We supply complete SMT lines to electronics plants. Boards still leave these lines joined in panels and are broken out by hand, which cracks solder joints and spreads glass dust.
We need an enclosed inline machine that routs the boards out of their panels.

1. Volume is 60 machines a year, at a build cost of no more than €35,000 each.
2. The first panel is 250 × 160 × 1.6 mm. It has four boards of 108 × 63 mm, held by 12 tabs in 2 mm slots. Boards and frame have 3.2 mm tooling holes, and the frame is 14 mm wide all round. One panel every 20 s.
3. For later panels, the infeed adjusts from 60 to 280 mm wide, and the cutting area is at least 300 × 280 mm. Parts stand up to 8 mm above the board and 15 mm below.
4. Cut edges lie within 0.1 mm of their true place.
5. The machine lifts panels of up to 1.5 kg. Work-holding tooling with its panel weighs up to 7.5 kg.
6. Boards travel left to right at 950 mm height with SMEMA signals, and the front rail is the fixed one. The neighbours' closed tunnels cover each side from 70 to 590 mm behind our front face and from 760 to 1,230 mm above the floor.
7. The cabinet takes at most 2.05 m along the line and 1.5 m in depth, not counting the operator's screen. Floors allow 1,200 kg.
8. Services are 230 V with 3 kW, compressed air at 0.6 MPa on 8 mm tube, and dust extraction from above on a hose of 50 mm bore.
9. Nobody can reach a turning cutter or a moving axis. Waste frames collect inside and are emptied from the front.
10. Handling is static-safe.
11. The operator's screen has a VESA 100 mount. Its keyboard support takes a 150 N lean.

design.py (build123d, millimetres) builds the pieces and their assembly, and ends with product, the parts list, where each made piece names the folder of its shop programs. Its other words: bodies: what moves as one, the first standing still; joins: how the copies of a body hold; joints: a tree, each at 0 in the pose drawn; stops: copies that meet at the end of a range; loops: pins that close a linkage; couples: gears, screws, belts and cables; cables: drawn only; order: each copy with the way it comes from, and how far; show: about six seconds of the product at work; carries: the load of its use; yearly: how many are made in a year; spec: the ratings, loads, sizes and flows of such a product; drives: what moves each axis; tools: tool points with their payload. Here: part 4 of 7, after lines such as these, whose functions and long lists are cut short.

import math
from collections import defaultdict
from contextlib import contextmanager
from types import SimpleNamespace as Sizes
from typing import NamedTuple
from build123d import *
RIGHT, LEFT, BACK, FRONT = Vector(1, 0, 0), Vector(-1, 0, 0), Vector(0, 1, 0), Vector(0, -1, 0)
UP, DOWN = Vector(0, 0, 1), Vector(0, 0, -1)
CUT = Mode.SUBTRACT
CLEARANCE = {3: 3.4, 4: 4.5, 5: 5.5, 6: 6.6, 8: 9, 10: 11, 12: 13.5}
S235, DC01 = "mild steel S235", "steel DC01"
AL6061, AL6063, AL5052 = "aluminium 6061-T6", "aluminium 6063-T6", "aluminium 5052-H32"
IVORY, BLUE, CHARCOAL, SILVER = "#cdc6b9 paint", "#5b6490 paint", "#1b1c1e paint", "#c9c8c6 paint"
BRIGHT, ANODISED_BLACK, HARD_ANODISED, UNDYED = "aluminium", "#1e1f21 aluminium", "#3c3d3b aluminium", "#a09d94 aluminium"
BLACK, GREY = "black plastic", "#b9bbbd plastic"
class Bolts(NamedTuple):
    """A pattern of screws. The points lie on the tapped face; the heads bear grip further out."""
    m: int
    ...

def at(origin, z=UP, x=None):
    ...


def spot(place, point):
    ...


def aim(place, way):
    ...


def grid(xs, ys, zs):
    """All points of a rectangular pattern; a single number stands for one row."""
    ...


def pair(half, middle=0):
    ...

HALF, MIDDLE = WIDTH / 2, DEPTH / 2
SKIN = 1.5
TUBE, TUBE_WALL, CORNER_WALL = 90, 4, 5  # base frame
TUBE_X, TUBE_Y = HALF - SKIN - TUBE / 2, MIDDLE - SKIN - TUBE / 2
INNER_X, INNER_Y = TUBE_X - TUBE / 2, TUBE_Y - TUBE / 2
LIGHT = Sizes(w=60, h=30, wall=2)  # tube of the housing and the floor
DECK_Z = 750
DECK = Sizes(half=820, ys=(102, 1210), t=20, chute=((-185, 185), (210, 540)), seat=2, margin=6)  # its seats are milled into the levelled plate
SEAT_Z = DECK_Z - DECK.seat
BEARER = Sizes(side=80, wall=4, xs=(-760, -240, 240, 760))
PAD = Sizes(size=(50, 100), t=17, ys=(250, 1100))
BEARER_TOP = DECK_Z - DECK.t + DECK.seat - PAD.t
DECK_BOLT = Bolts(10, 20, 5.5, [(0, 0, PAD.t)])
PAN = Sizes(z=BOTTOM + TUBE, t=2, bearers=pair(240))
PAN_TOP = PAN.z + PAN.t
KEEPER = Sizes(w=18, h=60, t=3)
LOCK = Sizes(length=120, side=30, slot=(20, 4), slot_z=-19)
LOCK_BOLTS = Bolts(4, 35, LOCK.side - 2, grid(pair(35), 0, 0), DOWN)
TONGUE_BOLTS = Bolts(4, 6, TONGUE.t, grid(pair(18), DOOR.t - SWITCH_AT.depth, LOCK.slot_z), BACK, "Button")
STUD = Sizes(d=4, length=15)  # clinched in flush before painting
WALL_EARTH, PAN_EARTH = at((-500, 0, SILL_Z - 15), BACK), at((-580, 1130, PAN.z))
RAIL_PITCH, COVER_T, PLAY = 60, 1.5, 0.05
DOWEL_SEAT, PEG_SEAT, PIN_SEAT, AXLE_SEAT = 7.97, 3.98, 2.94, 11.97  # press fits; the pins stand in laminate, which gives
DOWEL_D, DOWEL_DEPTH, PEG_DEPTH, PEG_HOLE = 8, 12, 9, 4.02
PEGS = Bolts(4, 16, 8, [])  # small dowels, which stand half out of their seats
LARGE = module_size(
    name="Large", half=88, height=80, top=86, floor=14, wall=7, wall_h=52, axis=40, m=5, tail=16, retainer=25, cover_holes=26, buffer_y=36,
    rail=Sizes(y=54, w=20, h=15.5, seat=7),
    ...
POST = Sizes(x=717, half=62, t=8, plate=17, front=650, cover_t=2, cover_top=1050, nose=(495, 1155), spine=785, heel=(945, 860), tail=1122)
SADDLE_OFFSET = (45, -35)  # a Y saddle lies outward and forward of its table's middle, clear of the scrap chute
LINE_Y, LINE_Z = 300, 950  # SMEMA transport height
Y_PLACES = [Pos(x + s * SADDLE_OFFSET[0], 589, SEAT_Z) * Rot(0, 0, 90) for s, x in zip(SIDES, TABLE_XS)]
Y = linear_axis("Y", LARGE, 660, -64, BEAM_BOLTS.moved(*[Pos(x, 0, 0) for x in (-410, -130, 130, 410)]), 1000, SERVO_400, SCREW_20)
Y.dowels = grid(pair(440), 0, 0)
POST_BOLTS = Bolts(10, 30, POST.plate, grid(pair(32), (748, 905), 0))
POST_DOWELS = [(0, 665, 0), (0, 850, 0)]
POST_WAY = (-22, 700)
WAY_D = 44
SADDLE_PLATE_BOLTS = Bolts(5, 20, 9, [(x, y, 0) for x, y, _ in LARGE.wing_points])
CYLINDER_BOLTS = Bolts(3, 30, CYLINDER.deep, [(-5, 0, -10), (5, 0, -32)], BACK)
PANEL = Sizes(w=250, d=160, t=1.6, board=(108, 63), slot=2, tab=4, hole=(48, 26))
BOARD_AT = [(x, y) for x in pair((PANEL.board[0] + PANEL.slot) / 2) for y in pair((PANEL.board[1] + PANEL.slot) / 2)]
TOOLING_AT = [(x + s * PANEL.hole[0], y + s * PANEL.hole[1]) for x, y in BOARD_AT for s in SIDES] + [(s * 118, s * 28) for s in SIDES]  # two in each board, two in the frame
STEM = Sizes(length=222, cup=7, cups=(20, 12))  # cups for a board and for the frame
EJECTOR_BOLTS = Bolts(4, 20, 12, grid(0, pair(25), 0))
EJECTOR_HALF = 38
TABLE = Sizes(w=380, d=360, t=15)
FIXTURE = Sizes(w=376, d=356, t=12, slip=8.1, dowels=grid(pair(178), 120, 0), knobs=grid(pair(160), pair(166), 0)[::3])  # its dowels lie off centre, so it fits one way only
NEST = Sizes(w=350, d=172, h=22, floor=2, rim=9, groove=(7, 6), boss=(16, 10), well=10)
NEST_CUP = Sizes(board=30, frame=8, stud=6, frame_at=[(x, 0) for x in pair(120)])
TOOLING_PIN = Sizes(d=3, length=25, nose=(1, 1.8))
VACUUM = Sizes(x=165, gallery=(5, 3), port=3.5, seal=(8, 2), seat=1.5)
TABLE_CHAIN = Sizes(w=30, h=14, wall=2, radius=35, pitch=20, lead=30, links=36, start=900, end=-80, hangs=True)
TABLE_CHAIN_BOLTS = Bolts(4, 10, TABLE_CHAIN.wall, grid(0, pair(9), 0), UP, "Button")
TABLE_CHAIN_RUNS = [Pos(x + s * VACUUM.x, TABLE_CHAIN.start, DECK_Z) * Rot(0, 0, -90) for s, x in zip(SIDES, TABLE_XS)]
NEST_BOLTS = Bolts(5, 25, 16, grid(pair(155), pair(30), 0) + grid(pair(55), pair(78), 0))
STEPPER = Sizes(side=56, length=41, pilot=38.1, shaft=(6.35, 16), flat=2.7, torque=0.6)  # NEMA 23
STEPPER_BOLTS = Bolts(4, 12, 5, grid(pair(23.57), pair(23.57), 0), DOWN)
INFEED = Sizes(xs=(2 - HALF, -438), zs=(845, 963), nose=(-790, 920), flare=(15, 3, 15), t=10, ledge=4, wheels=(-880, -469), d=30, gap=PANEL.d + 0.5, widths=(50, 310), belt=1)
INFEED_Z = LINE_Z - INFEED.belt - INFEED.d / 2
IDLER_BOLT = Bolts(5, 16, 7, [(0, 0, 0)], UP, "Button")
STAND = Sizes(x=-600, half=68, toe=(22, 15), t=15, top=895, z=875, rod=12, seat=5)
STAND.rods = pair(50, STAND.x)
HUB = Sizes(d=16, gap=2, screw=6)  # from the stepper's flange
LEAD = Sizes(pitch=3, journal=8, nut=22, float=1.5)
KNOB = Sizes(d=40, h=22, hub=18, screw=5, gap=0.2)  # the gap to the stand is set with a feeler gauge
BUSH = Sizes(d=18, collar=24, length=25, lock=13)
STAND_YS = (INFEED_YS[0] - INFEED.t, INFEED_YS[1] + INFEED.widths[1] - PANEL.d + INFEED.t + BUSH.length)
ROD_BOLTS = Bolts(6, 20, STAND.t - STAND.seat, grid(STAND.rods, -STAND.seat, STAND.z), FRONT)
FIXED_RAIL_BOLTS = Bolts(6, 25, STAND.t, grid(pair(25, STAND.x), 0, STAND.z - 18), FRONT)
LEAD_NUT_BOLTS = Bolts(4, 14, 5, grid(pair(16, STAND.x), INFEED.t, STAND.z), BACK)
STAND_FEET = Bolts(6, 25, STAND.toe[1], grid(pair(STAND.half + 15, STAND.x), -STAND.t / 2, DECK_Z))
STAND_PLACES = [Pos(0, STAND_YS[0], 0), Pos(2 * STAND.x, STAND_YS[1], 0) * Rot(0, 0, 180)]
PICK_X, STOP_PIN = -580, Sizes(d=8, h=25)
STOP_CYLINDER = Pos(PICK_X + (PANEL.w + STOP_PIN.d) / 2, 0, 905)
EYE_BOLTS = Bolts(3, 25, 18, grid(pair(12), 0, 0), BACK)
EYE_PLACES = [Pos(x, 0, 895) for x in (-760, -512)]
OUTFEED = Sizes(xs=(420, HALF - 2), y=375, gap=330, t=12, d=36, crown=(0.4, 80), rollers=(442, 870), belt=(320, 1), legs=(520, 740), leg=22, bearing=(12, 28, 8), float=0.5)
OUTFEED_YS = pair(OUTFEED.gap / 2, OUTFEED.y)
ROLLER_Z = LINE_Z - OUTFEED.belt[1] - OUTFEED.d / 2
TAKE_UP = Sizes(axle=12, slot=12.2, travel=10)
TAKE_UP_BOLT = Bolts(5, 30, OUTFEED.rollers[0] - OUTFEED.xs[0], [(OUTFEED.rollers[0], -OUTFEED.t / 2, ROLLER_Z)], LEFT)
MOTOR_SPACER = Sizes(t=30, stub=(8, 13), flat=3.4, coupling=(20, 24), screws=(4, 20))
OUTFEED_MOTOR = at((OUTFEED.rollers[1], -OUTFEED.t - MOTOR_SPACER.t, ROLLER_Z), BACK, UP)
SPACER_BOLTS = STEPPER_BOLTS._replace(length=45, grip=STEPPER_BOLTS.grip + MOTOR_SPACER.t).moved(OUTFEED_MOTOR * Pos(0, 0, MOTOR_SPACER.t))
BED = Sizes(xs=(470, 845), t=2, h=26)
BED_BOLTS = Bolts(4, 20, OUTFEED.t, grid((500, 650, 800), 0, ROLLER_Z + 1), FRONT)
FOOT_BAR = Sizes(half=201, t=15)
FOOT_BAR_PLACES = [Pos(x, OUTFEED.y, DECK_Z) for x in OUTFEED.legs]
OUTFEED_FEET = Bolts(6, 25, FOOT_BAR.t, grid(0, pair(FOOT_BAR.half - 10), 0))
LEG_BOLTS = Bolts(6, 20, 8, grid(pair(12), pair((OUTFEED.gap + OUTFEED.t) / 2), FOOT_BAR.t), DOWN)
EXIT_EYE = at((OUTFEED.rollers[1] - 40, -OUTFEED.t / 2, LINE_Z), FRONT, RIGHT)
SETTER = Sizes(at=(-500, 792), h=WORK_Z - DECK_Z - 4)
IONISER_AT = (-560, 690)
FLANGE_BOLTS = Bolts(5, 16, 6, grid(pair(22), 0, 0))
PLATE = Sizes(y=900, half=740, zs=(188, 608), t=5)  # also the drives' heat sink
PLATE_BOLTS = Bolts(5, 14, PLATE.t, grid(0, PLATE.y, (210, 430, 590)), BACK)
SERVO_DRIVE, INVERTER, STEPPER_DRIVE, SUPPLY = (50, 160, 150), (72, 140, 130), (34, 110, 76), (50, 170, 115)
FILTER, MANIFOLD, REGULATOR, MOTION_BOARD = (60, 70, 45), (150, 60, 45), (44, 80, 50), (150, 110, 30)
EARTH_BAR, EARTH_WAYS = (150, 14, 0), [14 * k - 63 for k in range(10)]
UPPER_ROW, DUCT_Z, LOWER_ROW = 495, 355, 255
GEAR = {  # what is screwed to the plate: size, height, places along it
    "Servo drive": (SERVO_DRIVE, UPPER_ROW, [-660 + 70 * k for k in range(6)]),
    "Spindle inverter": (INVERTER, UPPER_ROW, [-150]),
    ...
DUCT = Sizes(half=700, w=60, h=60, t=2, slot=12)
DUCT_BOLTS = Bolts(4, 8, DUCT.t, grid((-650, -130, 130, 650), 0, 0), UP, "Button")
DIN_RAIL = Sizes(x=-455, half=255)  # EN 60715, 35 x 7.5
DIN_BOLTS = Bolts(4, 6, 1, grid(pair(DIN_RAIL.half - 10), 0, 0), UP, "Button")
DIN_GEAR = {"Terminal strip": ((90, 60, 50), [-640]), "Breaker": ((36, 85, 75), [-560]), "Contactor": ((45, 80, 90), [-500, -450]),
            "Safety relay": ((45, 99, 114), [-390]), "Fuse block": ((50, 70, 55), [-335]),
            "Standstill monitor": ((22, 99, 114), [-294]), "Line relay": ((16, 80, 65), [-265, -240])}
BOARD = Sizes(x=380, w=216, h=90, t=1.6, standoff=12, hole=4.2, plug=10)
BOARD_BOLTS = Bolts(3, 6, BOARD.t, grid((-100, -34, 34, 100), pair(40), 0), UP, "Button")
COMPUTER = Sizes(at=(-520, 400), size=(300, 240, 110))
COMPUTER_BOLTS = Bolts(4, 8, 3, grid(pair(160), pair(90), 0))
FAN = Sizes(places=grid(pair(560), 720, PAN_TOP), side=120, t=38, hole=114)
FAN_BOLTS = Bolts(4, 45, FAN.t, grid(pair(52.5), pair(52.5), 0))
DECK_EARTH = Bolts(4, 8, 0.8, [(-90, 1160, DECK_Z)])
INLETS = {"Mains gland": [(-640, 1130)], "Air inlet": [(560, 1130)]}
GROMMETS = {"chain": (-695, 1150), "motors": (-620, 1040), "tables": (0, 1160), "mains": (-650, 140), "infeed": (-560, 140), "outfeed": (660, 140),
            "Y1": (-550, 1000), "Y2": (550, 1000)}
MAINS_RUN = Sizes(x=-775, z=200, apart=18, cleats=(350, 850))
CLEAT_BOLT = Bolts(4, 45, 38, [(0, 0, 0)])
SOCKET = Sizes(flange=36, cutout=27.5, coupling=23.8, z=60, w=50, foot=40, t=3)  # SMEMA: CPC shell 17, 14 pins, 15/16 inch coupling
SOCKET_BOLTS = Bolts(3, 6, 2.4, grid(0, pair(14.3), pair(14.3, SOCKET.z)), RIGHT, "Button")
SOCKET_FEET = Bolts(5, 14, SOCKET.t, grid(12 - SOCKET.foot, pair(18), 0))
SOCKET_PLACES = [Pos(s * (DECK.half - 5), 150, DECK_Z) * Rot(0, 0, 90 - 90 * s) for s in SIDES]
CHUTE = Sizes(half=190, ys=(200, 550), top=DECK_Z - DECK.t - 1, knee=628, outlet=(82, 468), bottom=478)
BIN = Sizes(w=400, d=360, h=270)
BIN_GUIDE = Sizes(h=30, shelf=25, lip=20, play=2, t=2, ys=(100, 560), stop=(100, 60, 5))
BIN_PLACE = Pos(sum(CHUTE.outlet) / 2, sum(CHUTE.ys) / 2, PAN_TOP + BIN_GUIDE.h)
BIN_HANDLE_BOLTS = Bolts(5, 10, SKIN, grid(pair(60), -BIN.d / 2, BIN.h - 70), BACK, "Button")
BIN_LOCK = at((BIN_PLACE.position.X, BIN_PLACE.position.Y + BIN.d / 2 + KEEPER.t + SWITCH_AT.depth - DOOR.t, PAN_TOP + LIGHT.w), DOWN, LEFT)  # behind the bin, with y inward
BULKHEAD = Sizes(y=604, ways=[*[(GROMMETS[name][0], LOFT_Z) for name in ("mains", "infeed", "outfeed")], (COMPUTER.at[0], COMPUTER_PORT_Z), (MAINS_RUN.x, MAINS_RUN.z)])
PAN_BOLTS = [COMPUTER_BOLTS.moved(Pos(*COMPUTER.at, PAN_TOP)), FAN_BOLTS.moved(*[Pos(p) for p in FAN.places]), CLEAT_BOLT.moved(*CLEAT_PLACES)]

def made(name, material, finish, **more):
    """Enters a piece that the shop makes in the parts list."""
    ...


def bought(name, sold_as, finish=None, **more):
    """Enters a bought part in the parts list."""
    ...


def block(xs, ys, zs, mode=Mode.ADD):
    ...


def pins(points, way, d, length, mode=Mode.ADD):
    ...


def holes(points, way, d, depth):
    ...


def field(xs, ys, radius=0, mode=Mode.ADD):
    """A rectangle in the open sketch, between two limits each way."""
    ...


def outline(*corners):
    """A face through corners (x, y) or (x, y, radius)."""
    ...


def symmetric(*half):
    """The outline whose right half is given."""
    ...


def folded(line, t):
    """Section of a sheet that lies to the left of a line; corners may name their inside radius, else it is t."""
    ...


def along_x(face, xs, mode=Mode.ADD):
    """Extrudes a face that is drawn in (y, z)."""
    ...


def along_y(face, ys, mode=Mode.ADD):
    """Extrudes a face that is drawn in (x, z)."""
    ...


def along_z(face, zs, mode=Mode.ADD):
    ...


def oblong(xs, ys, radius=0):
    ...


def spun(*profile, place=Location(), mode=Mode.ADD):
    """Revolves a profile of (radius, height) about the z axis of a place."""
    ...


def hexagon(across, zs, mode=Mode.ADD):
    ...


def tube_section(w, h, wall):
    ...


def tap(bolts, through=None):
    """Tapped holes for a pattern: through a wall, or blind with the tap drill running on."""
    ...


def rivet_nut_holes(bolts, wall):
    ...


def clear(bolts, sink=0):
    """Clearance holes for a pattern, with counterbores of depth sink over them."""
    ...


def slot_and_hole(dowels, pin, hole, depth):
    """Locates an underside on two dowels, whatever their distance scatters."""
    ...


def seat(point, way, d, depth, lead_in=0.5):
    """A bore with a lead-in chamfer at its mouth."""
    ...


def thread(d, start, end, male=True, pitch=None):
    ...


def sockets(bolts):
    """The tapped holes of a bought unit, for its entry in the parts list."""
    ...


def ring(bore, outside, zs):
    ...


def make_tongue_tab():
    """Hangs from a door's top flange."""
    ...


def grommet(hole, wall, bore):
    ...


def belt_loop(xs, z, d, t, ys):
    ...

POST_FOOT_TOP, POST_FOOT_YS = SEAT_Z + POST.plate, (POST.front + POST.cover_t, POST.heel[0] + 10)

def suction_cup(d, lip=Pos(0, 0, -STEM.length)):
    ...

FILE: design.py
@bought("Ejector", "vacuum ejector with vacuum switch 24 V, top and sealed base ports", BLACK, grams=70)
def make_ejector():
    with BuildPart() as part:
        along_z(oblong(pair(18), pair(EJECTOR_HALF), 3), (0, EJECTOR_BOLTS.grip))
        clear(EJECTOR_BOLTS)
    return part.part


# ---------------------------------------------------------------- Tables
def saddle_place(side):
    return Pos(side * SADDLE_OFFSET[0], SADDLE_OFFSET[1], 0)


def table_pegs(side):
    return LARGE.wing_pegs.moved(saddle_place(side) * Rot(0, 0, 90)).points


def under_table(side, y=0, x=RIGHT):
    return at((side * VACUUM.x, y, 0), DOWN, x)


def table(side):
    """The outer O-ring passes the vacuum to the fixture; the inner one shuts the fixture's other port."""
    (bore, cord), on_saddle = VACUUM.seal, saddle_place(side) * Rot(0, 0, 90)
    with BuildPart() as part:
        with BuildSketch():
            RectangleRounded(TABLE.w, TABLE.d, 6)
        extrude(amount=TABLE.t)
        clear(SADDLE_PLATE_BOLTS.moved(on_saddle), sink=TABLE.t)
        slot_and_hole(table_pegs(side), PEGS.m, PEG_HOLE, PEG_DEPTH)
        holes(FIXTURE.dowels, UP, DOWEL_SEAT, TABLE.t)
        holes(FIXTURE.knobs, UP, 6, TABLE.t)  # M6
        holes(grid(pair(VACUUM.x), 0, TABLE.t), DOWN, bore + 2 * cord, VACUUM.seat)
        holes([under_table(side).position], UP, VACUUM.port, TABLE.t)
        tap(EJECTOR_BOLTS.moved(under_table(side)), TABLE.t)
        tap(TABLE_CHAIN_BOLTS.moved(under_table(side, TABLE_CHAIN.end, FRONT)), TABLE.t)
    return part.part


@made("Left table", AL6061, "#6d706f aluminium")
def make_left_table():
    return table(-1)


@made("Right table", AL6061, "#6d706f aluminium")
def make_right_table():
    return table(1)


@made("Fixture plate", AL6061, ANODISED_BLACK)
def make_fixture_plate():
    with BuildPart() as part:
        with BuildSketch():
            RectangleRounded(FIXTURE.w, FIXTURE.d, 6)
        extrude(amount=FIXTURE.t)
        holes(FIXTURE.dowels, UP, FIXTURE.slip, FIXTURE.t)
        holes(FIXTURE.knobs, UP, CLEARANCE[6], FIXTURE.t)
        tap(NEST_BOLTS.moved(Pos(0, 0, FIXTURE.t)), FIXTURE.t)
        with BuildSketch(Plane.XY.offset(FIXTURE.t)):  # the vacuum gallery; the nest is bedded over it on flange sealant
            SlotCenterToCenter(2 * VACUUM.x, VACUUM.gallery[0])
            with Locations(*[(x, 0) for x, _ in BOARD_AT[::2]]):
                SlotCenterToCenter(PANEL.board[1] + PANEL.slot, VACUUM.gallery[0], rotation=90)
        extrude(amount=-VACUUM.gallery[1], mode=CUT)
        holes(grid(pair(VACUUM.x), 0, 0), UP, VACUUM.port, FIXTURE.t)
    return part.part


@made("Nest", "phenolic laminate", BLACK)
def make_nest():
    """A pocket with a boss for a cup under each board, wells for the frame's cups, and grooves under the lines that the bit follows."""
    (w, d), n = PANEL.board, NEST
    with BuildPart() as part:
        with BuildSketch():
            RectangleRounded(n.w, n.d, 6)
        extrude(amount=n.h)
        with BuildSketch(Plane.XY.offset(n.h)):
            RectangleRounded(2 * (w + PANEL.slot) + n.groove[0], 2 * (d + PANEL.slot) + n.groove[0], 4)
            with Locations(*BOARD_AT):
                RectangleRounded(w + PANEL.slot - n.groove[0], d + PANEL.slot - n.groove[0], 1, mode=CUT)
        extrude(amount=-n.groove[1], mode=CUT)
        with BuildSketch(Plane.XY.offset(n.h)):
            with Locations(*BOARD_AT):
                RectangleRounded(w - 2 * n.rim, d - 2 * n.rim, 7)
        extrude(amount=n.floor - n.h, mode=CUT)
        pins([(x, y, 0) for x, y in BOARD_AT], UP, *n.boss)
        holes([(x, y, n.boss[1]) for x, y in NEST_CUP.frame_at], UP, n.well, n.h)
        holes([(x, y, 0) for x, y in BOARD_AT + NEST_CUP.frame_at], UP, 5, n.boss[1])  # M5
        holes([(x, y, 0) for x, y in TOOLING_AT], UP, PIN_SEAT, n.h)
        clear(NEST_BOLTS, sink=n.h)
    return part.part


@bought("Tooling pin", "hardened locating pin 3 x 25 with taper nose, ground to m6", "steel")
def make_tooling_pin():
    """The nose finds a hole of 3.2 from 1.1 aside."""
    p = TOOLING_PIN
    with BuildPart() as part:
        spun((0, 0), (p.d / 2 - 0.3, 0), (p.d / 2, 0.5), (p.d / 2, p.length - p.nose[1]), (p.nose[0] / 2, p.length), (0, p.length))
    return part.part


NEST_SUCKER = "conductive suction cup on a hollow M5 fitting"
NEST_CUP_LIP = at((0, 0, NEST.h - NEST.boss[1]), DOWN)  # as sucked down; a free lip stands 0.5 higher
NEST_CUP_Z = NEST_CUP_LIP.position.Z - STEM.cup

@bought("Cup fitting", NEST_SUCKER, "brass", grams=3, threads=[thread(5, (0, 0, 0), (0, 0, -NEST_CUP.stud))])
def make_cup_fitting():
    with BuildPart() as part:
        spun((1.25, -NEST_CUP.stud), (2.5, -NEST_CUP.stud), (2.5, 0), (4, 0), (4, NEST_CUP_Z), (1.25, NEST_CUP_Z))
        hexagon(3, (1, NEST_CUP_Z), CUT)
    return part.part


@bought("Nest cup", NEST_SUCKER, "black rubber", material="rubber NBR")
def make_nest_cup():  # 42 N at 60 kPa
    return suction_cup(NEST_CUP.board, NEST_CUP_LIP)


@bought("Nest frame cup", NEST_SUCKER, "black rubber", material="rubber NBR")
def make_nest_frame_cup():
    return suction_cup(NEST_CUP.frame, NEST_CUP_LIP)


@bought("Port seal", "ORING 8x2", "black rubber")
def make_port_seal():
    bore, cord = VACUUM.seal
    with BuildPart() as part:
        Torus((bore + cord) / 2, cord / 2)
    return part.part


@bought("Thumbscrew", "knurled thumb screw DIN 653 M6 x 20", "blackened steel", grams=22, threads=[thread(6, (0, 0, 0), (0, 0, -20))])
def make_thumbscrew():
    with BuildPart() as part:
        spun((0, -20), (3, -20), (3, 0), (12, 0), (12, 5, 1), (0, 5))
    return part.part


@bought("Panel", "panel of four circuit boards, 250 x 160", "#17452a plastic", material="FR4", grams=120, prop=True)
def make_panel():
    (w, d), p = PANEL.board, PANEL
    with BuildPart() as part:
        with BuildSketch():
            RectangleRounded(p.w, p.d, 3)
            Rectangle(2 * w + 3 * p.slot, 2 * d + 3 * p.slot, mode=CUT)
            with Locations(*BOARD_AT):
                Rectangle(w, d)
                with GridLocations(w / 2, 0, 2, 1):
                    Rectangle(p.tab, d + 2 * p.slot + 1)
            with Locations(*TOOLING_AT):
                Circle(1.6, mode=CUT)
        extrude(amount=p.t)
    return part.part


# ---------------------------------------------------------------- Conveyors
STEPPER_MOTOR, EDGE_IDLER, WIDTH_SCREW = "stepper motor NEMA 23 x 41, 24 V 2 A, 0.6 N m, shaft 6.35 x 16 with flat", "flanged idler 30 on a sealed ball bearing", "lead screw Tr12 x 3 with flanged bronze nut"


@bought("Stepper", STEPPER_MOTOR, "black paint", grams=460)
def make_stepper():
    m = STEPPER
    with BuildPart() as part:
        along_z(oblong(pair(m.side / 2), pair(m.side / 2), 4), (-STEPPER_BOLTS.grip, 0))
        with BuildSketch():
            Rectangle(m.side, 38)
            Rectangle(38, m.side)
        extrude(amount=-m.length)
        pins([(0, 0, 0)], UP, m.pilot - 0.03, 1.6)
        holes([(0, 0, 2)], DOWN, m.shaft[0] + 2 * PLAY, m.length - 2)
        clear(STEPPER_BOLTS)
    return part.part


@bought("Stepper rotor", STEPPER_MOTOR, "steel")
def make_stepper_rotor():
    (d, length), m = STEPPER.shaft, STEPPER
    with BuildPart() as part:
        pins([(0, 0, length)], DOWN, d, length + m.length - 4 - PLAY)
        block((m.flat, d), pair(d), (2, length), CUT)
    return part.part


def stepper_seat(place, t):
    seat(place.position, aim(place, UP), STEPPER.pilot, t)
    tap(STEPPER_BOLTS.moved(place), t)


def infeed_rail():
    """The guiding face is y = 0; the belt runs on a ledge before it. The mouth has the SMEMA lead-in."""
    f, (mouth, end), (low, top), (length, flare, depth) = INFEED, INFEED.xs, INFEED.zs, INFEED.flare
    along_y(outline((mouth, top), (mouth, f.nose[1], 4), (*f.nose, 15), (f.nose[0], low, 4), (end, low, 4), (end, top, 4)), (-f.t, 0))
    along_z(outline((mouth, 0), (mouth, -flare), (mouth + length, 0)), (top - depth, top), CUT)
    along_y(oblong((f.wheels[0] + 20, f.wheels[1] - 22), (LINE_Z - f.belt - 6, LINE_Z - f.belt), 2), (0, f.ledge))
    stepper_seat(at((f.wheels[1], -f.t, INFEED_Z), BACK, RIGHT), f.t)
    tap(IDLER_BOLT.moved(at((f.wheels[0], 0, INFEED_Z), BACK)), f.t)


@made("Fixed rail", AL6061, UNDYED)
def make_fixed_rail():
    with BuildPart() as part:
        infeed_rail()
        holes(grid((*STAND.rods, STAND.x), 0, STAND.z), FRONT, STAND.rod + 1, INFEED.t)
        for bolts in (FIXED_RAIL_BOLTS.moved(Pos(0, -INFEED.t, 0)), CYLINDER_BOLTS.moved(STOP_CYLINDER), EYE_BOLTS.moved(*EYE_PLACES)):
            tap(bolts, INFEED.t)
    return part.part


@made("Moving rail", AL6061, UNDYED)
def make_moving_rail():
    with BuildPart() as part:
        infeed_rail()
        mirror(about=Plane.XZ, mode=Mode.REPLACE)
        for x in STAND.rods:
            seat((x, INFEED.t, STAND.z), FRONT, BUSH.d, INFEED.t)
        seat((STAND.x, INFEED.t, STAND.z), FRONT, LEAD.nut, INFEED.t)
        tap(LEAD_NUT_BOLTS, INFEED.t)
    return part.part


def set_screw_hole(z, hub):
    holes([(0, 0, z)], RIGHT, 4, hub / 2)  # M4


@made("Edge pulley", AL6061, BRIGHT)
def make_edge_pulley():
    """Drawn from the stepper's flange face."""
    r, bore, face = INFEED.d / 2, STEPPER.shaft[0] / 2, INFEED.t + 0.2
    with BuildPart() as part:
        spun((bore, HUB.gap), (HUB.d / 2, HUB.gap), (HUB.d / 2, face), (r, face), (r, face + 4.3), (r + 0.8, face + 4.3), (r + 0.8, face + 5.5), (bore, face + 5.5))
        set_screw_hole(HUB.screw, HUB.d)
    return part.part


@bought("Edge idler", EDGE_IDLER, BRIGHT, grams=14)
def make_edge_idler():
    r = INFEED.d / 2
    with BuildPart() as part:
        spun((4 + PLAY, 0.2), (r, 0.2), (r, 4.5), (r + 0.8, 4.5), (r + 0.8, 5.7), (4 + PLAY, 5.7))
    return part.part


@bought("Edge idler hub", EDGE_IDLER, "steel")
def make_edge_idler_hub():
    return ring(5.1, 8, (0, IDLER_BOLT.grip))


@bought("Edge belt", "antistatic elastic edge belt 3.5 x 1, fitted with 5 % stretch", "#1f7a55 rubber", material="TPU", grams=4)
def make_edge_belt():
    return belt_loop(INFEED.wheels, INFEED_Z, INFEED.d, INFEED.belt, pair(1.75))


@made("Conveyor stand", AL6061, BRIGHT)
def make_conveyor_stand():
    tip, instep = STAND.half + STAND.toe[0], DECK_Z + STAND.toe[1]
    with BuildPart() as part:
        along_y(Pos(STAND.x, 0) * symmetric((tip, DECK_Z), (tip, instep), (STAND.half, instep, 7), (STAND.half, STAND.top, 3)), (-STAND.t, 0))
        along_y(oblong(pair(STAND.half - 30, STAND.x), (DECK_Z + 25, INFEED.zs[0] - 10), 10), (-STAND.t, 0), CUT)
        for x in STAND.rods:
            seat((x, 0, STAND.z), FRONT, STAND.rod, STAND.seat)
        holes([(STAND.x, 0, STAND.z)], FRONT, LEAD.journal, STAND.t)
        clear(ROD_BOLTS)
        clear(FIXED_RAIL_BOLTS)
        clear(STAND_FEET)
    return part.part


ROD_LENGTH = STAND_YS[1] - STAND_YS[0] + 2 * STAND.seat
ROD_ENDS = [ROD_BOLTS._replace(points=[(0, 0, z)], out=out) for z, out in ((0, DOWN), (ROD_LENGTH, UP))]


@bought("Guide rod", "hardened and ground shaft 12 g6, ends tapped M6", "chrome", threads=sockets(ROD_ENDS[0]) + sockets(ROD_ENDS[1]))
def make_guide_rod():
    with BuildPart() as part:
        pins([(0, 0, 0)], UP, STAND.rod - 0.02, ROD_LENGTH)
        for end in ROD_ENDS:
            tap(end)
    return part.part


@made("Guide bush", "phosphor bronze", "bronze")
def make_guide_bush():
    bore, r, collar = STAND.rod / 2 + 0.025, BUSH.d / 2 + 0.02, BUSH.collar / 2
    with BuildPart() as part:
        spun((bore, -BUSH.length), (collar, -BUSH.length), (collar, 0), (r, 0), (r, INFEED.t - 1), (r - 0.4, INFEED.t), (bore, INFEED.t))
        holes([(0, 0, -BUSH.lock)], RIGHT, 6, collar)  # a thumbscrew takes up the play once the width is set
    return part.part


@bought("Stop collar", "clamp collar 12", "blackened steel", grams=25)
def make_stop_collar():
    with BuildPart() as part:
        add(ring(STAND.rod - 0.02, 26, (0, 10)))
        block((0, 13), pair(0.5), (0, 10), CUT)
    return part.part


@bought("Width screw", WIDTH_SCREW, "steel")
def make_width_screw():
    """The front stand holds it between shoulder and knob; its far end floats in the rear stand."""
    span = STAND_YS[1] - STAND_YS[0] - LEAD.float
    with BuildPart() as part:
        spun((0, -STAND.t - 22), (3.98, -STAND.t - 22), (3.98, PLAY), (6, PLAY), (6, span), (3.98, span), (3.98, span + 12), (0, span + 12))
        block((3.5, 5), pair(4), (-STAND.t - 22, -STAND.t - 1), CUT)
    return part.part


@bought("Width nut", WIDTH_SCREW, "bronze", grams=90)
def make_width_nut():
    with BuildPart() as part:
        spun((6 + PLAY, 0), (10.98, 0), (10.98, INFEED.t), (22, INFEED.t), (22, INFEED.t + 5), (6 + PLAY, INFEED.t + 5), place=at((STAND.x, 0, STAND.z), BACK))
        clear(LEAD_NUT_BOLTS)
    return part.part


@made("Width knob", AL6061, ANODISED_BLACK)
def make_width_knob():
    bore, hub, r, neck = LEAD.journal / 2, KNOB.hub / 2, KNOB.d / 2, 2 * KNOB.screw
    with BuildPart() as part:
        spun((bore, 0), (hub, 0), (hub, neck), (r - 1, neck), (r, neck + 1), (r, KNOB.h - 2), (r - 2, KNOB.h), (bore, KNOB.h))
        set_screw_hole(KNOB.screw, KNOB.hub)
    return part.part


@made("Stop pin", "stainless steel 303", "stainless steel")
def make_stop_pin():
    r = STOP_PIN.d / 2
    with BuildPart() as part:
        spun((0, 0), (r - 0.5, 0), (r, 0.5), (r, STOP_PIN.h), (0, STOP_PIN.h))
        tap(Bolts(4, 9, 0, [(0, 0, 0)], DOWN))
    return part.part


@bought("Board sensor", "photoelectric sensor 24 V", BLACK, grams=12)
def make_board_sensor():
    with BuildPart() as part:
        along_y(oblong(pair(16), pair(5.5), 1), (0, EYE_BOLTS.grip))
        clear(EYE_BOLTS)
    return part.part


def outfeed_side(*top):
    """The inner face is y = 0. A screw draws the idle roller's axle along its slot, to tension and to track the belt."""
    f, under, sole = OUTFEED, ROLLER_Z - 30, DECK_Z + FOOT_BAR.t
    legs = [corner for x in f.legs for corner in ((x - f.leg, under, 8), (x - f.leg, sole), (x + f.leg, sole), (x + f.leg, under, 8))]
    along_y(outline((f.xs[0], LINE_Z, 3), (f.xs[0], under, 8), *legs, (f.xs[1], under, 3), *top), (-f.t, 0))
    with BuildSketch() as slot:
        with Locations((f.rollers[0], ROLLER_Z)):
            SlotCenterToCenter(TAKE_UP.travel, TAKE_UP.slot)
    along_y(slot.sketch, (-f.t, 0), CUT)
    seat((f.rollers[1], 0, ROLLER_Z), FRONT, f.bearing[1], f.bearing[2] + f.float)
    holes([(f.rollers[1], 0, ROLLER_Z)], FRONT, 22, f.t)
    clear(TAKE_UP_BOLT)
    clear(BED_BOLTS)
    tap(LEG_BOLTS.moved(*FOOT_BAR_PLACES).moved(Pos(0, -OUTFEED_YS[0], 0)))


@made("Outfeed front side", AL6061, BRIGHT)
def make_outfeed_front_side():
    end = OUTFEED.xs[1]
    with BuildPart() as part:
        outfeed_side((end, ROLLER_Z + 30, 3), (end - 60, ROLLER_Z + 30, 3), (end - 75, LINE_Z, 10))
        tap(SPACER_BOLTS, OUTFEED.t)
    return part.part


@made("Outfeed rear side", AL6061, BRIGHT)
def make_outfeed_rear_side():
    with BuildPart() as part:
        outfeed_side((OUTFEED.xs[1], LINE_Z, 3))
        tap(EYE_BOLTS.moved(EXIT_EYE))
        mirror(about=Plane.XZ, mode=Mode.REPLACE)
    return part.part


@made("Foot bar", AL6061, BRIGHT)
def make_foot_bar():
    with BuildPart() as part:
        along_z(oblong(pair(OUTFEED.leg), pair(FOOT_BAR.half), 3), (0, FOOT_BAR.t))
        clear(OUTFEED_FEET)
        clear(LEG_BOLTS, sink=FOOT_BAR.t)
    return part.part


@made("Motor spacer", AL6061, BRIGHT)
def make_motor_spacer():
    half, face = STEPPER.side / 2, OUTFEED_MOTOR.position
    with BuildPart() as part:
        along_y(oblong(pair(half, face.X), pair(half, face.Z), 3), (face.Y, -OUTFEED.t))
        seat(face, BACK, STEPPER.pilot, MOTOR_SPACER.t)
        holes([face + BACK * MOTOR_SPACER.t / 2], UP, 20, half)  # for the coupling's set screws
        clear(SPACER_BOLTS)
    return part.part


def barrel_end(side, *steps):
    """A roller's profile from the crown outward; steps are (radius, distance past the side plate's inner face)."""
    r, (crown, taper) = OUTFEED.d / 2, OUTFEED.crown
    return [(radius, side * (OUTFEED.gap / 2 + z)) for radius, z in ((r, -taper), (r - crown / 2, -2), *steps)]


IDLE_ROLLER = "crowned conveyor roller 36 x 326 with sealed ball bearings, on a fixed axle 12 cross-tapped M5"
AXLE_THREADS = [thread(5, (-TAKE_UP.axle / 2, 0, z), (TAKE_UP.axle / 2, 0, z), male=False) for z in pair((OUTFEED.gap + OUTFEED.t) / 2)]


@bought("Idle roller", IDLE_ROLLER, BRIGHT, grams=420)
def make_idle_roller():
    bore = (8 + PLAY, -2)
    with BuildPart() as part:
        spun(*barrel_end(-1, bore)[::-1], *barrel_end(1, bore))
    return part.part


@bought("Idle axle", IDLE_ROLLER, "steel", grams=400, threads=AXLE_THREADS)
def make_idle_axle():
    shoulder, end = OUTFEED.gap / 2 - OUTFEED.float, OUTFEED.gap / 2 + OUTFEED.t
    with BuildPart() as part:
        pins([(0, 0, -shoulder)], UP, 16, 2 * shoulder)
        pins([(0, 0, -end)], UP, TAKE_UP.axle, 2 * end)
        holes([t["from"] for t in AXLE_THREADS], RIGHT, 5, TAKE_UP.axle)
    return part.part


@made("Drive roller", AL6061, BRIGHT)
def make_drive_roller():
    (bore, _, width), (stub, length) = OUTFEED.bearing, MOTOR_SPACER.stub
    r, tip = bore / 2 + 0.005, OUTFEED.t + length
    journal = [(8, -2), (8, 0), (r, 0), (r, width), (r - 0.5, width + 1)]
    with BuildPart() as part:
        spun(*barrel_end(-1, *journal, (stub / 2 - 0.01, width + 1), (stub / 2 - 0.01, tip - 0.5), (stub / 2 - 0.5, tip), (0, tip))[::-1], *barrel_end(1, *journal, (0, width + 1)))
        block((MOTOR_SPACER.flat, stub), pair(stub), (-OUTFEED.gap / 2 - tip, -OUTFEED.gap / 2 - OUTFEED.t), CUT)
    return part.part


@bought("Roller coupling", "Oldham coupling 20 x 24 for set screws M4, bores 6.35 and 8", BRIGHT, grams=16,
        threads=[thread(4, (MOTOR_SPACER.coupling[0] / 2, 0, z), (STEPPER.flat, 0, z), male=False) for z in MOTOR_SPACER.screws])
def make_roller_coupling():
    d, length = MOTOR_SPACER.coupling
    with BuildPart() as part:
        add(ring(STEPPER.shaft[0], d, (0, length)))
        holes([(0, 0, length)], DOWN, MOTOR_SPACER.stub[0], length / 2)
        holes(grid(0, 0, MOTOR_SPACER.screws), RIGHT, 4, d)
    return part.part


@bought("Roller inner ring", "BEARING 6001")
def make_roller_inner_ring():
    return ring(OUTFEED.bearing[0], 17.1, (0, OUTFEED.bearing[2]))


@bought("Roller outer ring", "BEARING 6001")
def make_roller_outer_ring():
    return ring(17.1 + 2 * PLAY, OUTFEED.bearing[1], (0, OUTFEED.bearing[2]))


@made("Belt bed", "stainless steel 304", "stainless steel")
def make_belt_bed():
    top = LINE_Z - OUTFEED.belt[1]
    with BuildPart() as part:
        along_x(folded([(OUTFEED.gap, top - BED.h), (OUTFEED.gap, top), (0, top), (0, top - BED.h)], BED.t), BED.xs)
        rivet_nut_holes(BED_BOLTS, OUTFEED.gap)
    return part.part


@bought("Outfeed belt", "antistatic elastic flat belt 320 x 1, taken up to 1 % stretch", "#8f918c rubber", material="TPU", grams=370)
def make_outfeed_belt():
    return belt_loop(OUTFEED.rollers, ROLLER_Z, OUTFEED.d, OUTFEED.belt[1], pair(OUTFEED.belt[0] / 2))


def deck_flange():
    with BuildSketch() as face:
        SlotOverall(58, 30)
    along_z(face.sketch, (0, FLANGE_BOLTS.grip))
    clear(FLANGE_BOLTS)


@bought("Bit setter", "tool length and breakage sensor 24 V", "stainless steel", grams=280)
def make_bit_setter():
    with BuildPart() as part:
        deck_flange()
        spun((0, 0), (13, 0), (13, SETTER.h - 12), (5, SETTER.h - 8), (5, SETTER.h), (0, SETTER.h))
    return part.part


@bought("Ioniser", "spot ioniser 24 V 3 W", GREY, grams=150)
def make_ioniser():
    with BuildPart() as part:
        deck_flange()
        along_z(oblong(pair(14), pair(14), 3), (0, 165))
        pins([(0, 0, 152)], RIGHT, 12, 45)
    return part.part


# ---------------------------------------------------------------- Deck, floor and bin
DECK_BOLTS = DECK_BOLT.moved(*[Pos(x, y, BEARER_TOP) for x in BEARER.xs for y in PAD.ys])
CONVEYOR_FEET = [STAND_FEET.moved(*STAND_PLACES), OUTFEED_FEET.moved(*FOOT_BAR_PLACES)]
DECK_DOWELS = [(x, y, SEAT_Z) for x in pair(POST.x) for _, y, _ in POST_DOWELS] + [spot(place, p) for place in Y_PLACES for p in Y.dowels]


@made("Deck", S235, "#9a9c9a paint")
def make_deck():
    """Only its seats are machined: eight under it for the pads, and four on it for the Y modules and the posts."""
    m = DECK.margin
    with BuildPart() as part:
        with BuildSketch(Plane.XY.offset(DECK_Z)):
            field(pair(DECK.half), DECK.ys, 10)
            field(*DECK.chute, 15, CUT)
            with Locations((-POST.x - POST_WAY[0], POST_WAY[1]), *GROMMETS.values()):
                Circle(WAY_D / 2, mode=CUT)
        extrude(amount=-DECK.t)
        with BuildSketch(Plane.XY.offset(SEAT_Z)):
            for x, y, _ in (place.position for place in Y_PLACES):
                field(pair(LARGE.half + m, x), (0, y + Y.zone + LARGE.drive.length + m), 2 * m)
            for x in pair(POST.x):
                field(pair(POST.half + m, x), (POST_FOOT_YS[0] - m, POST_FOOT_YS[1] + m), 2 * m)
        extrude(amount=DECK.seat, mode=CUT)
        with BuildSketch(Plane.XY.offset(DECK_Z - DECK.t)):
            with Locations(*grid(BEARER.xs, PAD.ys, 0)):
                RectangleRounded(PAD.size[0] + 2 * m, PAD.size[1] + 2 * m, 2 * m)
        extrude(amount=DECK.seat, mode=CUT)
        clear(DECK_BOLTS, sink=DECK.t)
        for bolts in (*CONVEYOR_FEET, Y.feet.moved(*Y_PLACES), POST_BOLTS.moved(*[Pos(x, 0, SEAT_Z) for x in pair(POST.x)]),
                      FLANGE_BOLTS.moved(Pos(*SETTER.at, DECK_Z), Pos(*IONISER_AT, DECK_Z)), SOCKET_FEET.moved(*SOCKET_PLACES),
                      TABLE_CHAIN_BOLTS.moved(*[run * Pos(10, 0, 0) for run in TABLE_CHAIN_RUNS])):
            tap(bolts, DECK.t)
        tap(DECK_EARTH)
        holes(DECK_DOWELS, DOWN, DOWEL_SEAT, DECK.t)
    return part.part


@made("Chute side", DC01, IVORY)
def make_chute_side():
    """Its ears are welded to the two inner deck bearers."""
    c, ear, low = CHUTE, BEARER.xs[2] - BEARER.side / 2, BEARER_TOP - BEARER.side + 5
    with BuildPart() as part:
        along_y(outline((-ear, c.top), (-ear, low), (c.outlet[0] - 90, c.bottom), (c.outlet[1] + 25, c.bottom), (ear - 5, low - 4), (ear - 5, low + 5), (ear, low + 5), (ear, c.top)), pair(SKIN / 2))
    return part.part


@made("Chute slope", DC01, IVORY)
def make_chute_slope():
    with BuildPart() as part:
        along_y(folded([(CHUTE.outlet[0], CHUTE.bottom + 2), (-CHUTE.half, CHUTE.top)], SKIN), CHUTE.ys)
    return part.part


@made("Chute roof", DC01, IVORY)
def make_chute_roof():
    with BuildPart() as part:
        along_y(folded([(CHUTE.half, CHUTE.top), (CHUTE.half, CHUTE.knee), (CHUTE.outlet[1], CHUTE.bottom)], SKIN), CHUTE.ys)
    return part.part


@made("Bulkhead", DC01, IVORY)
def make_bulkhead():
    """Parts the scrap room at the front of the base from the locked electrical room behind it."""
    b = BULKHEAD
    with BuildPart() as part:
        with BuildSketch(Plane.XZ.offset(-b.y)):
            field(pair(INNER_X), (PAN_TOP, CHUTE.top))
            for x in BEARER.xs:
                field(pair(BEARER.side / 2 + 0.5, x), pair(BEARER.side / 2 + 0.5, BEARER_TOP - BEARER.side / 2), 2 * BEARER.wall, CUT)
            with Locations(*b.ways):
                Circle(WAY_D / 2, mode=CUT)
        extrude(amount=-SKIN)
    return part.part


@bought("Bulkhead grommet", "rubber membrane grommet 44", "black rubber", material="rubber", grams=6)
def make_bulkhead_grommet():
    return grommet(WAY_D, SKIN, WAY_D - 4)


@bought("Deck grommet", "rubber sleeve grommet 44 x 20", "black rubber", material="rubber", grams=9)
def make_deck_grommet():
    return grommet(WAY_D, DECK.t, WAY_D - 4)


@made("Floor pan", DC01, IVORY)
def make_floor_pan():
    with BuildPart() as part:
        with BuildSketch():
            field(pair(INNER_X + 15), pair(INNER_Y + 15, MIDDLE))
            with Locations(*[(x * TUBE_X, MIDDLE + y * TUBE_Y) for x in (-1, 0, 1) for y in (-1, 0, 1) if x or y]):
                Rectangle(TUBE + 2, TUBE + 2, mode=CUT)
            for x in PAN.bearers:
                field(pair(LIGHT.w / 2 + 0.5, x), (PLATE.y - LIGHT.h - 0.5, PLATE.y + 0.5), 4, CUT)
            with Locations(*[p[:2] for p in FAN.places]), GridLocations(0, 10, 1, 9):
                SlotOverall(90, 7, mode=CUT)
            with Locations(*[p for places in INLETS.values() for p in places]):
                Circle(10.25, mode=CUT)
        extrude(amount=PAN.t)
        holes([PAN_EARTH.position + DOWN * PAN.z], UP, STUD.d, PAN.t)
        for bolts in PAN_BOLTS:
            rivet_nut_holes(bolts.moved(Pos(0, 0, -PAN.z)), PAN.t)
    return part.part


@made("Plate stay", S235, IVORY)
def make_plate_stay():
    with BuildPart() as part:
        along_z(tube_section(LIGHT.w, LIGHT.h, LIGHT.wall), (PAN.z, BEARER_TOP - BEARER.side))
        rivet_nut_holes(PLATE_BOLTS.moved(Pos(0, LIGHT.h / 2 - PLATE.y, 0)), LIGHT.wall)
    return part.part


@made("Bin body", DC01, "#8d8f8e paint")
def make_bin_body():
    with BuildPart() as part:
        along_x(folded([(-BIN.d / 2, BIN.h), (-BIN.d / 2, 0), (BIN.d / 2, 0), (BIN.d / 2, BIN.h)], SKIN), pair(BIN.w / 2))
        clear(BIN_HANDLE_BOLTS)
        holes(TONGUE_BOLTS.moved(BIN_PLACE.inverse() * BIN_LOCK).points, FRONT, CLEARANCE[TONGUE_BOLTS.m], KEEPER.t + SKIN)  # for the ends of the tongue's screws
    return part.part


@made("Bin side", DC01, "#8d8f8e paint")
def make_bin_side():
    with BuildPart() as part:
        along_x(symmetric((BIN.d / 2, 0, 2 * SKIN), (BIN.d / 2, BIN.h)), pair(SKIN / 2))
    return part.part


@made("Bin tab", S235, "#8d8f8e paint")
def make_bin_tab():
    """Lies on the bin's rear wall, and takes the tongue of its lock."""
    return make_tongue_tab()


@bought("Bin handle", "bow handle 120, tapped M5", BLACK, grams=45, threads=sockets(BIN_HANDLE_BOLTS))
def make_bin_handle():
    x, y, z = BIN_HANDLE_BOLTS.points[1]
    with BuildPart() as part:
        along_z(symmetric((x - 8, y - 28, 6), (x - 8, y), (x + 8, y), (x + 8, y - 40, 14)), pair(9, z))
        tap(BIN_HANDLE_BOLTS)
    return part.part


@made("Bin guide", DC01, IVORY)
def make_bin_guide():
    """The bin slides on its shelf, at z = 0, inside its lip, at x = 0."""
    g = BIN_GUIDE
    with BuildPart() as part:
        along_y(folded([(0, g.lip), (0, 0), (-g.shelf, 0), (-g.shelf, -g.h)], g.t), pair((g.ys[1] - g.ys[0]) / 2))
    return part.part


@made("Bin lock seat", S235, IVORY)
def make_bin_lock_seat():
    """Lifts the lock, at z = 0, so that its tongue sits above the bin's floor."""
    with BuildPart() as part:
        along_x(Pos(0, LIGHT.w / 2) * tube_section(LIGHT.h, LIGHT.w, LIGHT.wall), pair(LOCK.length / 2))
        rivet_nut_holes(LOCK_BOLTS, LIGHT.wall)
    return part.part


@made("Bin stop", S235, IVORY)
def make_bin_stop():
    w, h, t = BIN_GUIDE.stop
    with BuildPart() as part:
        along_y(oblong(pair(w / 2), (0, h), 1), (0, t))
    return part.part


# ---------------------------------------------------------------- Electrics: each unit stands on z = 0, with y upward on the plate
def on_plate(x, z):
    return at((x, PLATE.y + PLATE.t, z), BACK, LEFT)


def ear_bolts(size):
    return Bolts(4, 8, 3, grid(0, pair(size[1] / 2 + 7), 0))


GEAR_BOLTS = [DUCT_BOLTS.moved(on_plate(0, DUCT_Z)), DIN_BOLTS.moved(on_plate(DIN_RAIL.x, LOWER_ROW)),
              *[ear_bolts(size).moved(*[on_plate(x, z) for x in xs]) for size, z, xs in GEAR.values()]]


@made("Electrical plate", AL5052, BRIGHT)
def make_electrical_plate():
    with BuildPart() as part:
        along_y(oblong(pair(PLATE.half), PLATE.zs, 5), (PLATE.y, PLATE.y + PLATE.t))
        clear(PLATE_BOLTS.moved(*[Pos(x, 0, 0) for x in PAN.bearers]))
        for bolts in GEAR_BOLTS:
            tap(bolts, PLATE.t)
        holes(BOARD_BOLTS.moved(on_plate(BOARD.x, UPPER_ROW)).points, FRONT, BOARD.hole, PLATE.t)
    return part.part


def cased_unit(size, plugs, fins=0):
    """A case with two ears, cooling slots at its foot and a row of plugs on its face."""
    w, h, d = size
    with BuildPart() as part:
        along_z(oblong(pair(w / 2), pair(h / 2 + 14), 2), (0, 3))
        along_z(oblong(pair(w / 2), pair(h / 2), 2), (3, d))
        for k in range(fins):
            block(pair(1.5, (k + 0.5) * w / fins - w / 2), pair(h / 2), (8, 40), CUT)
        with BuildSketch(Plane.XY.offset(d)):
            with GridLocations(0, h / plugs, 1, plugs):
                Rectangle(w / 2, h / plugs - 10)
        extrude(amount=10)
        clear(ear_bolts(size))
    return part.part


@bought("Servo drive", "AC servo drive 230 V 750 W, 5.5 A, 17 A peak, with safe torque off", "#2d3033 plastic", grams=1000)
def make_servo_drive():
    return cased_unit(SERVO_DRIVE, 4, 5)


@bought("Spindle inverter", "spindle inverter 230 V 750 W 1000 Hz, with brake resistor and safe torque off", "#2d3033 plastic", grams=1100)
def make_spindle_inverter():
    return cased_unit(INVERTER, 3, 6)


@bought("Stepper drive", "stepper driver 24 V 4.2 A", BLACK, grams=230)
def make_stepper_drive():
    return cased_unit(STEPPER_DRIVE, 3, 3)


@bought("Power supply", "power supply 230 V to 24 V 350 W", BRIGHT, grams=800)
def make_power_supply():
    return cased_unit(SUPPLY, 3, 4)


@bought("Motion terminal", "terminal unit of an eight-axis motion card, home and two limit inputs an axis, 16 more inputs, 16 outputs, 24 V", "#2f6b46 plastic", grams=400)
def make_motion_terminal():
    return cased_unit(MOTION_BOARD, 3)


@bought("Mains filter", "mains filter 230 V 20 A", "stainless steel", grams=350)
def make_mains_filter():
    return cased_unit(FILTER, 2)


@bought("Earth bar", "earth terminal bar, ten ways", "brass", material="brass C360")
def make_earth_bar():
    w, h, _ = EARTH_BAR
    with BuildPart() as part:
        along_z(oblong(pair(8), pair(h / 2 + 14), 2), (0, 3))
        block(pair(w / 2), pair(h / 2), (0, 7))
        pins(grid(EARTH_WAYS, 0, 0), UP, 7, 10)
        clear(ear_bolts(EARTH_BAR))
    return part.part


@bought("Valve manifold", "manifold of six 5/2 solenoid valves 24 V 1 W", GREY, grams=650)
def make_valve_manifold():
    return cased_unit(MANIFOLD, 2)


@bought("Air regulator", "filter regulator 0.7 MPa with pressure switch 24 V", GREY, grams=320)
def make_air_regulator():
    return cased_unit(REGULATOR, 3)


@bought("Wiring duct", "wiring duct 60 x 60 x 1400 with slotted base", GREY, material="PVC")
def make_wiring_duct():
    d = DUCT
    with BuildPart() as part:
        along_x(symmetric((d.w / 2, 0), (d.w / 2, d.h), (d.w / 2 - d.t, d.h), (d.w / 2 - d.t, d.t)), pair(d.half))
        with BuildSketch():
            with Locations(*DUCT_BOLTS.points):
                SlotOverall(d.slot, CLEARANCE[DUCT_BOLTS.m])
        extrude(amount=d.t, mode=CUT)
    return part.part


@bought("DIN rail", "top-hat rail EN 60715 35 x 7.5 x 510", "zinc steel", grams=170)
def make_din_rail():
    with BuildPart() as part:
        along_x(symmetric((13.5, 0), (13.5, 6.5), (17.5, 6.5), (17.5, 7.5), (12.5, 7.5), (12.5, 1)), pair(DIN_RAIL.half))
        clear(DIN_BOLTS)
    return part.part


def rail_unit(piece):
    """A stepped case whose foot clips round the top-hat rail."""
    w, h, d = DIN_GEAR[piece][0]
    with BuildPart() as part:
        along_x(symmetric((17.5, 7.5), (17.5, 6.5), (15, 6.5), (15, 3), (h / 2, 3), (h / 2, 0.7 * d), (22, 0.7 * d), (22, d)), pair(w / 2))
    return part.part


@bought("Terminal strip", "terminal blocks 4 mm2 with earth terminals, rail clip", GREY, grams=220)
def make_terminal_strip():
    return rail_unit("Terminal strip")


@bought("Breaker", "circuit breaker 2 pole 230 V C20, rail clip", "#e6e4dc plastic", grams=220)
def make_breaker():
    return rail_unit("Breaker")


@bought("Contactor", "contactor 230 V 25 A, coil 24 V, rail clip", "#e6e4dc plastic", grams=380)
def make_contactor():
    return rail_unit("Contactor")


@bought("Safety relay", "safety relay 24 V, two channels, with delayed output, rail clip", "#e0b400 plastic", grams=200)
def make_safety_relay():
    return rail_unit("Safety relay")


@bought("Standstill monitor", "safe standstill relay 24 V, senses the motor's own voltage, rail clip", "#e0b400 plastic", grams=160)
def make_standstill_monitor():
    return rail_unit("Standstill monitor")


@bought("Line relay", "interface relay, coil 24 V, one isolated contact, rail clip", GREY, grams=50)
def make_line_relay():
    return rail_unit("Line relay")


@bought("Fuse block", "fuse block 24 V, six ways with fuses 6.3, 6.3, 2, 2, 2 and 1 A, rail clip", GREY, grams=130)
def make_fuse_block():
    return rail_unit("Fuse block")


@made("Output board", "FR4", "#1d6b3a plastic")
def make_output_board():
    with BuildPart() as part:
        with BuildSketch():
            Rectangle(BOARD.w, BOARD.h)
            with Locations(*[p[:2] for p in BOARD_BOLTS.points]):
                Circle(1.6, mode=CUT)
        extrude(amount=BOARD.t)
    return part.part


@bought("Standoff", f"STANDOFF M3x{BOARD.standoff}")
def make_standoff():
    return ring(3, BOARD.hole, (0, BOARD.standoff))


@bought("Computer", "industrial computer 24 V 90 W with motion card", "#2d3033 paint", grams=4200)
def make_computer():
    w, d, h = COMPUTER.size
    with BuildPart() as part:
        along_z(oblong(pair(w / 2 + 20), pair(d / 2), 4), (0, COMPUTER_BOLTS.grip))
        block(pair(w / 2), pair(d / 2), (0, h))
        with BuildSketch(Plane.XY.offset(h)):
            with GridLocations(20, 0, 14, 1):
                Rectangle(12, d)
        extrude(amount=-15, mode=CUT)
        clear(COMPUTER_BOLTS)
    return part.part


@bought("Fan", "filter fan 120 mm with guard, 24 V 5 W", BLACK, grams=260)
def make_fan():
    with BuildPart() as part:
        with BuildSketch():
            RectangleRounded(FAN.side, FAN.side, 6)
            Circle(FAN.hole / 2, mode=CUT)
            Circle(22)
            with PolarLocations(39, 7):
                Rectangle(40, 6, rotation=20)
        extrude(amount=FAN.t)
        clear(FAN_BOLTS)
    return part.part


def panel_fitting(bore, length):
    with BuildPart() as part:
        hexagon(24, (0, 6))
        spun((0, -14), (10, -14), (10, 6), (11, 6), (11, length, 3), (0, length))
        holes([(0, 0, -14)], UP, bore, length + 14)
    return part.part


BULKHEAD_THREAD = [thread(20, (0, 0, 0), (0, 0, -14), pitch=1.5)]


@bought("Mains gland", "cable gland M20 with strain relief", BLACK, grams=14, threads=BULKHEAD_THREAD)
def make_mains_gland():
    return panel_fitting(11, 26)


@bought("Air inlet", "bulkhead push fitting M20 for 8 mm tube", "brass", grams=40, threads=BULKHEAD_THREAD)
def make_air_inlet():
    return panel_fitting(9, 18)


@bought("Line socket", "SMEMA socket, CPC 17-14 with square flange", BLACK, grams=14)
def make_line_socket():
    k = SOCKET
    with BuildPart() as part:
        along_x(oblong(pair(k.flange / 2), pair(k.flange / 2, k.z), 3), (0, SOCKET_BOLTS.grip))
        pins([(-16, 0, k.z)], RIGHT, k.coupling, 29)
        holes([(13, 0, k.z)], LEFT, 19, 10)
        clear(SOCKET_BOLTS)
    return part.part


@made("Socket bracket", S235, "zinc steel")
def make_socket_bracket():
    k = SOCKET
    with BuildPart() as part:
        along_y(folded([(-k.foot, 0), (0, 0), (0, k.z + k.w / 2)], k.t), pair(k.w / 2))
        holes([(0, 0, k.z)], LEFT, k.cutout, k.t)
        tap(SOCKET_BOLTS, k.t)
        clear(SOCKET_FEET)
    return part.part


@bought("Cable cleat", "twin cable cleat for two cables of 10", BLACK, material="PP")
def make_cable_cleat():
    with BuildPart() as part:
        along_y(oblong(pair(19), (0, CLEAT_BOLT.grip), 2), pair(10))
        holes(grid(pair(MAINS_RUN.apart / 2), -10, MAINS_RUN.z - PAN_TOP), BACK, 10, 20)
        clear(CLEAT_BOLT)
    return part.part


# ---------------------------------------------------------------- Places, joins and order of assembly
PLACES, BODIES = defaultdict(list), defaultdict(list, frame=[])
JOINS, JOINTS, STOPS, LOOPS, COUPLES, DRIVES, CABLES = [], [], [], [], [], [], []
ORDER = [[]]


def put(piece, place=Location(), body="frame"):
    """Places a copy, and gives its name."""
    PLACES[piece].append(place)
    name = f"{piece}-{len(PLACES[piece])}"
    BODIES[body].append(name)
    return name

def step(names, way=UP, travel=100, **how):
    ORDER[-1].append({"put": list(names), **(how or {"from": list(way), "travel": travel})})
    return names


def fit(piece, place=Location(), way=UP, travel=100, body="frame", **how):
    """Places one copy in a step of its own."""
    return step([put(piece, place, body)], way, travel, **how)[0]


def fit_all(piece, places, way=UP, travel=100, body="frame", **how):
    return step([put(piece, place, body) for place in places], way, travel, **how)


def fit_unit(parts, place, way=UP, travel=100, **how):
    """Places the parts of a bought unit, each on its body, in one step."""
    return step([put(piece, place, body) for piece, body in parts.items()], way, travel, **how)


def way_out(start, first, legs):
    """A path that leaves by the move first, then goes to one coordinate after the other: legs are ("x", value)."""
    moves, here = [first], start + first
    for axis, value in legs:
        way = (RIGHT, BACK, UP)["xyz".index(axis)]
        moves.append(way * (value - here.dot(way)))
        here += moves[-1]
    return [list(move) for move in moves if move.length > 0.5]
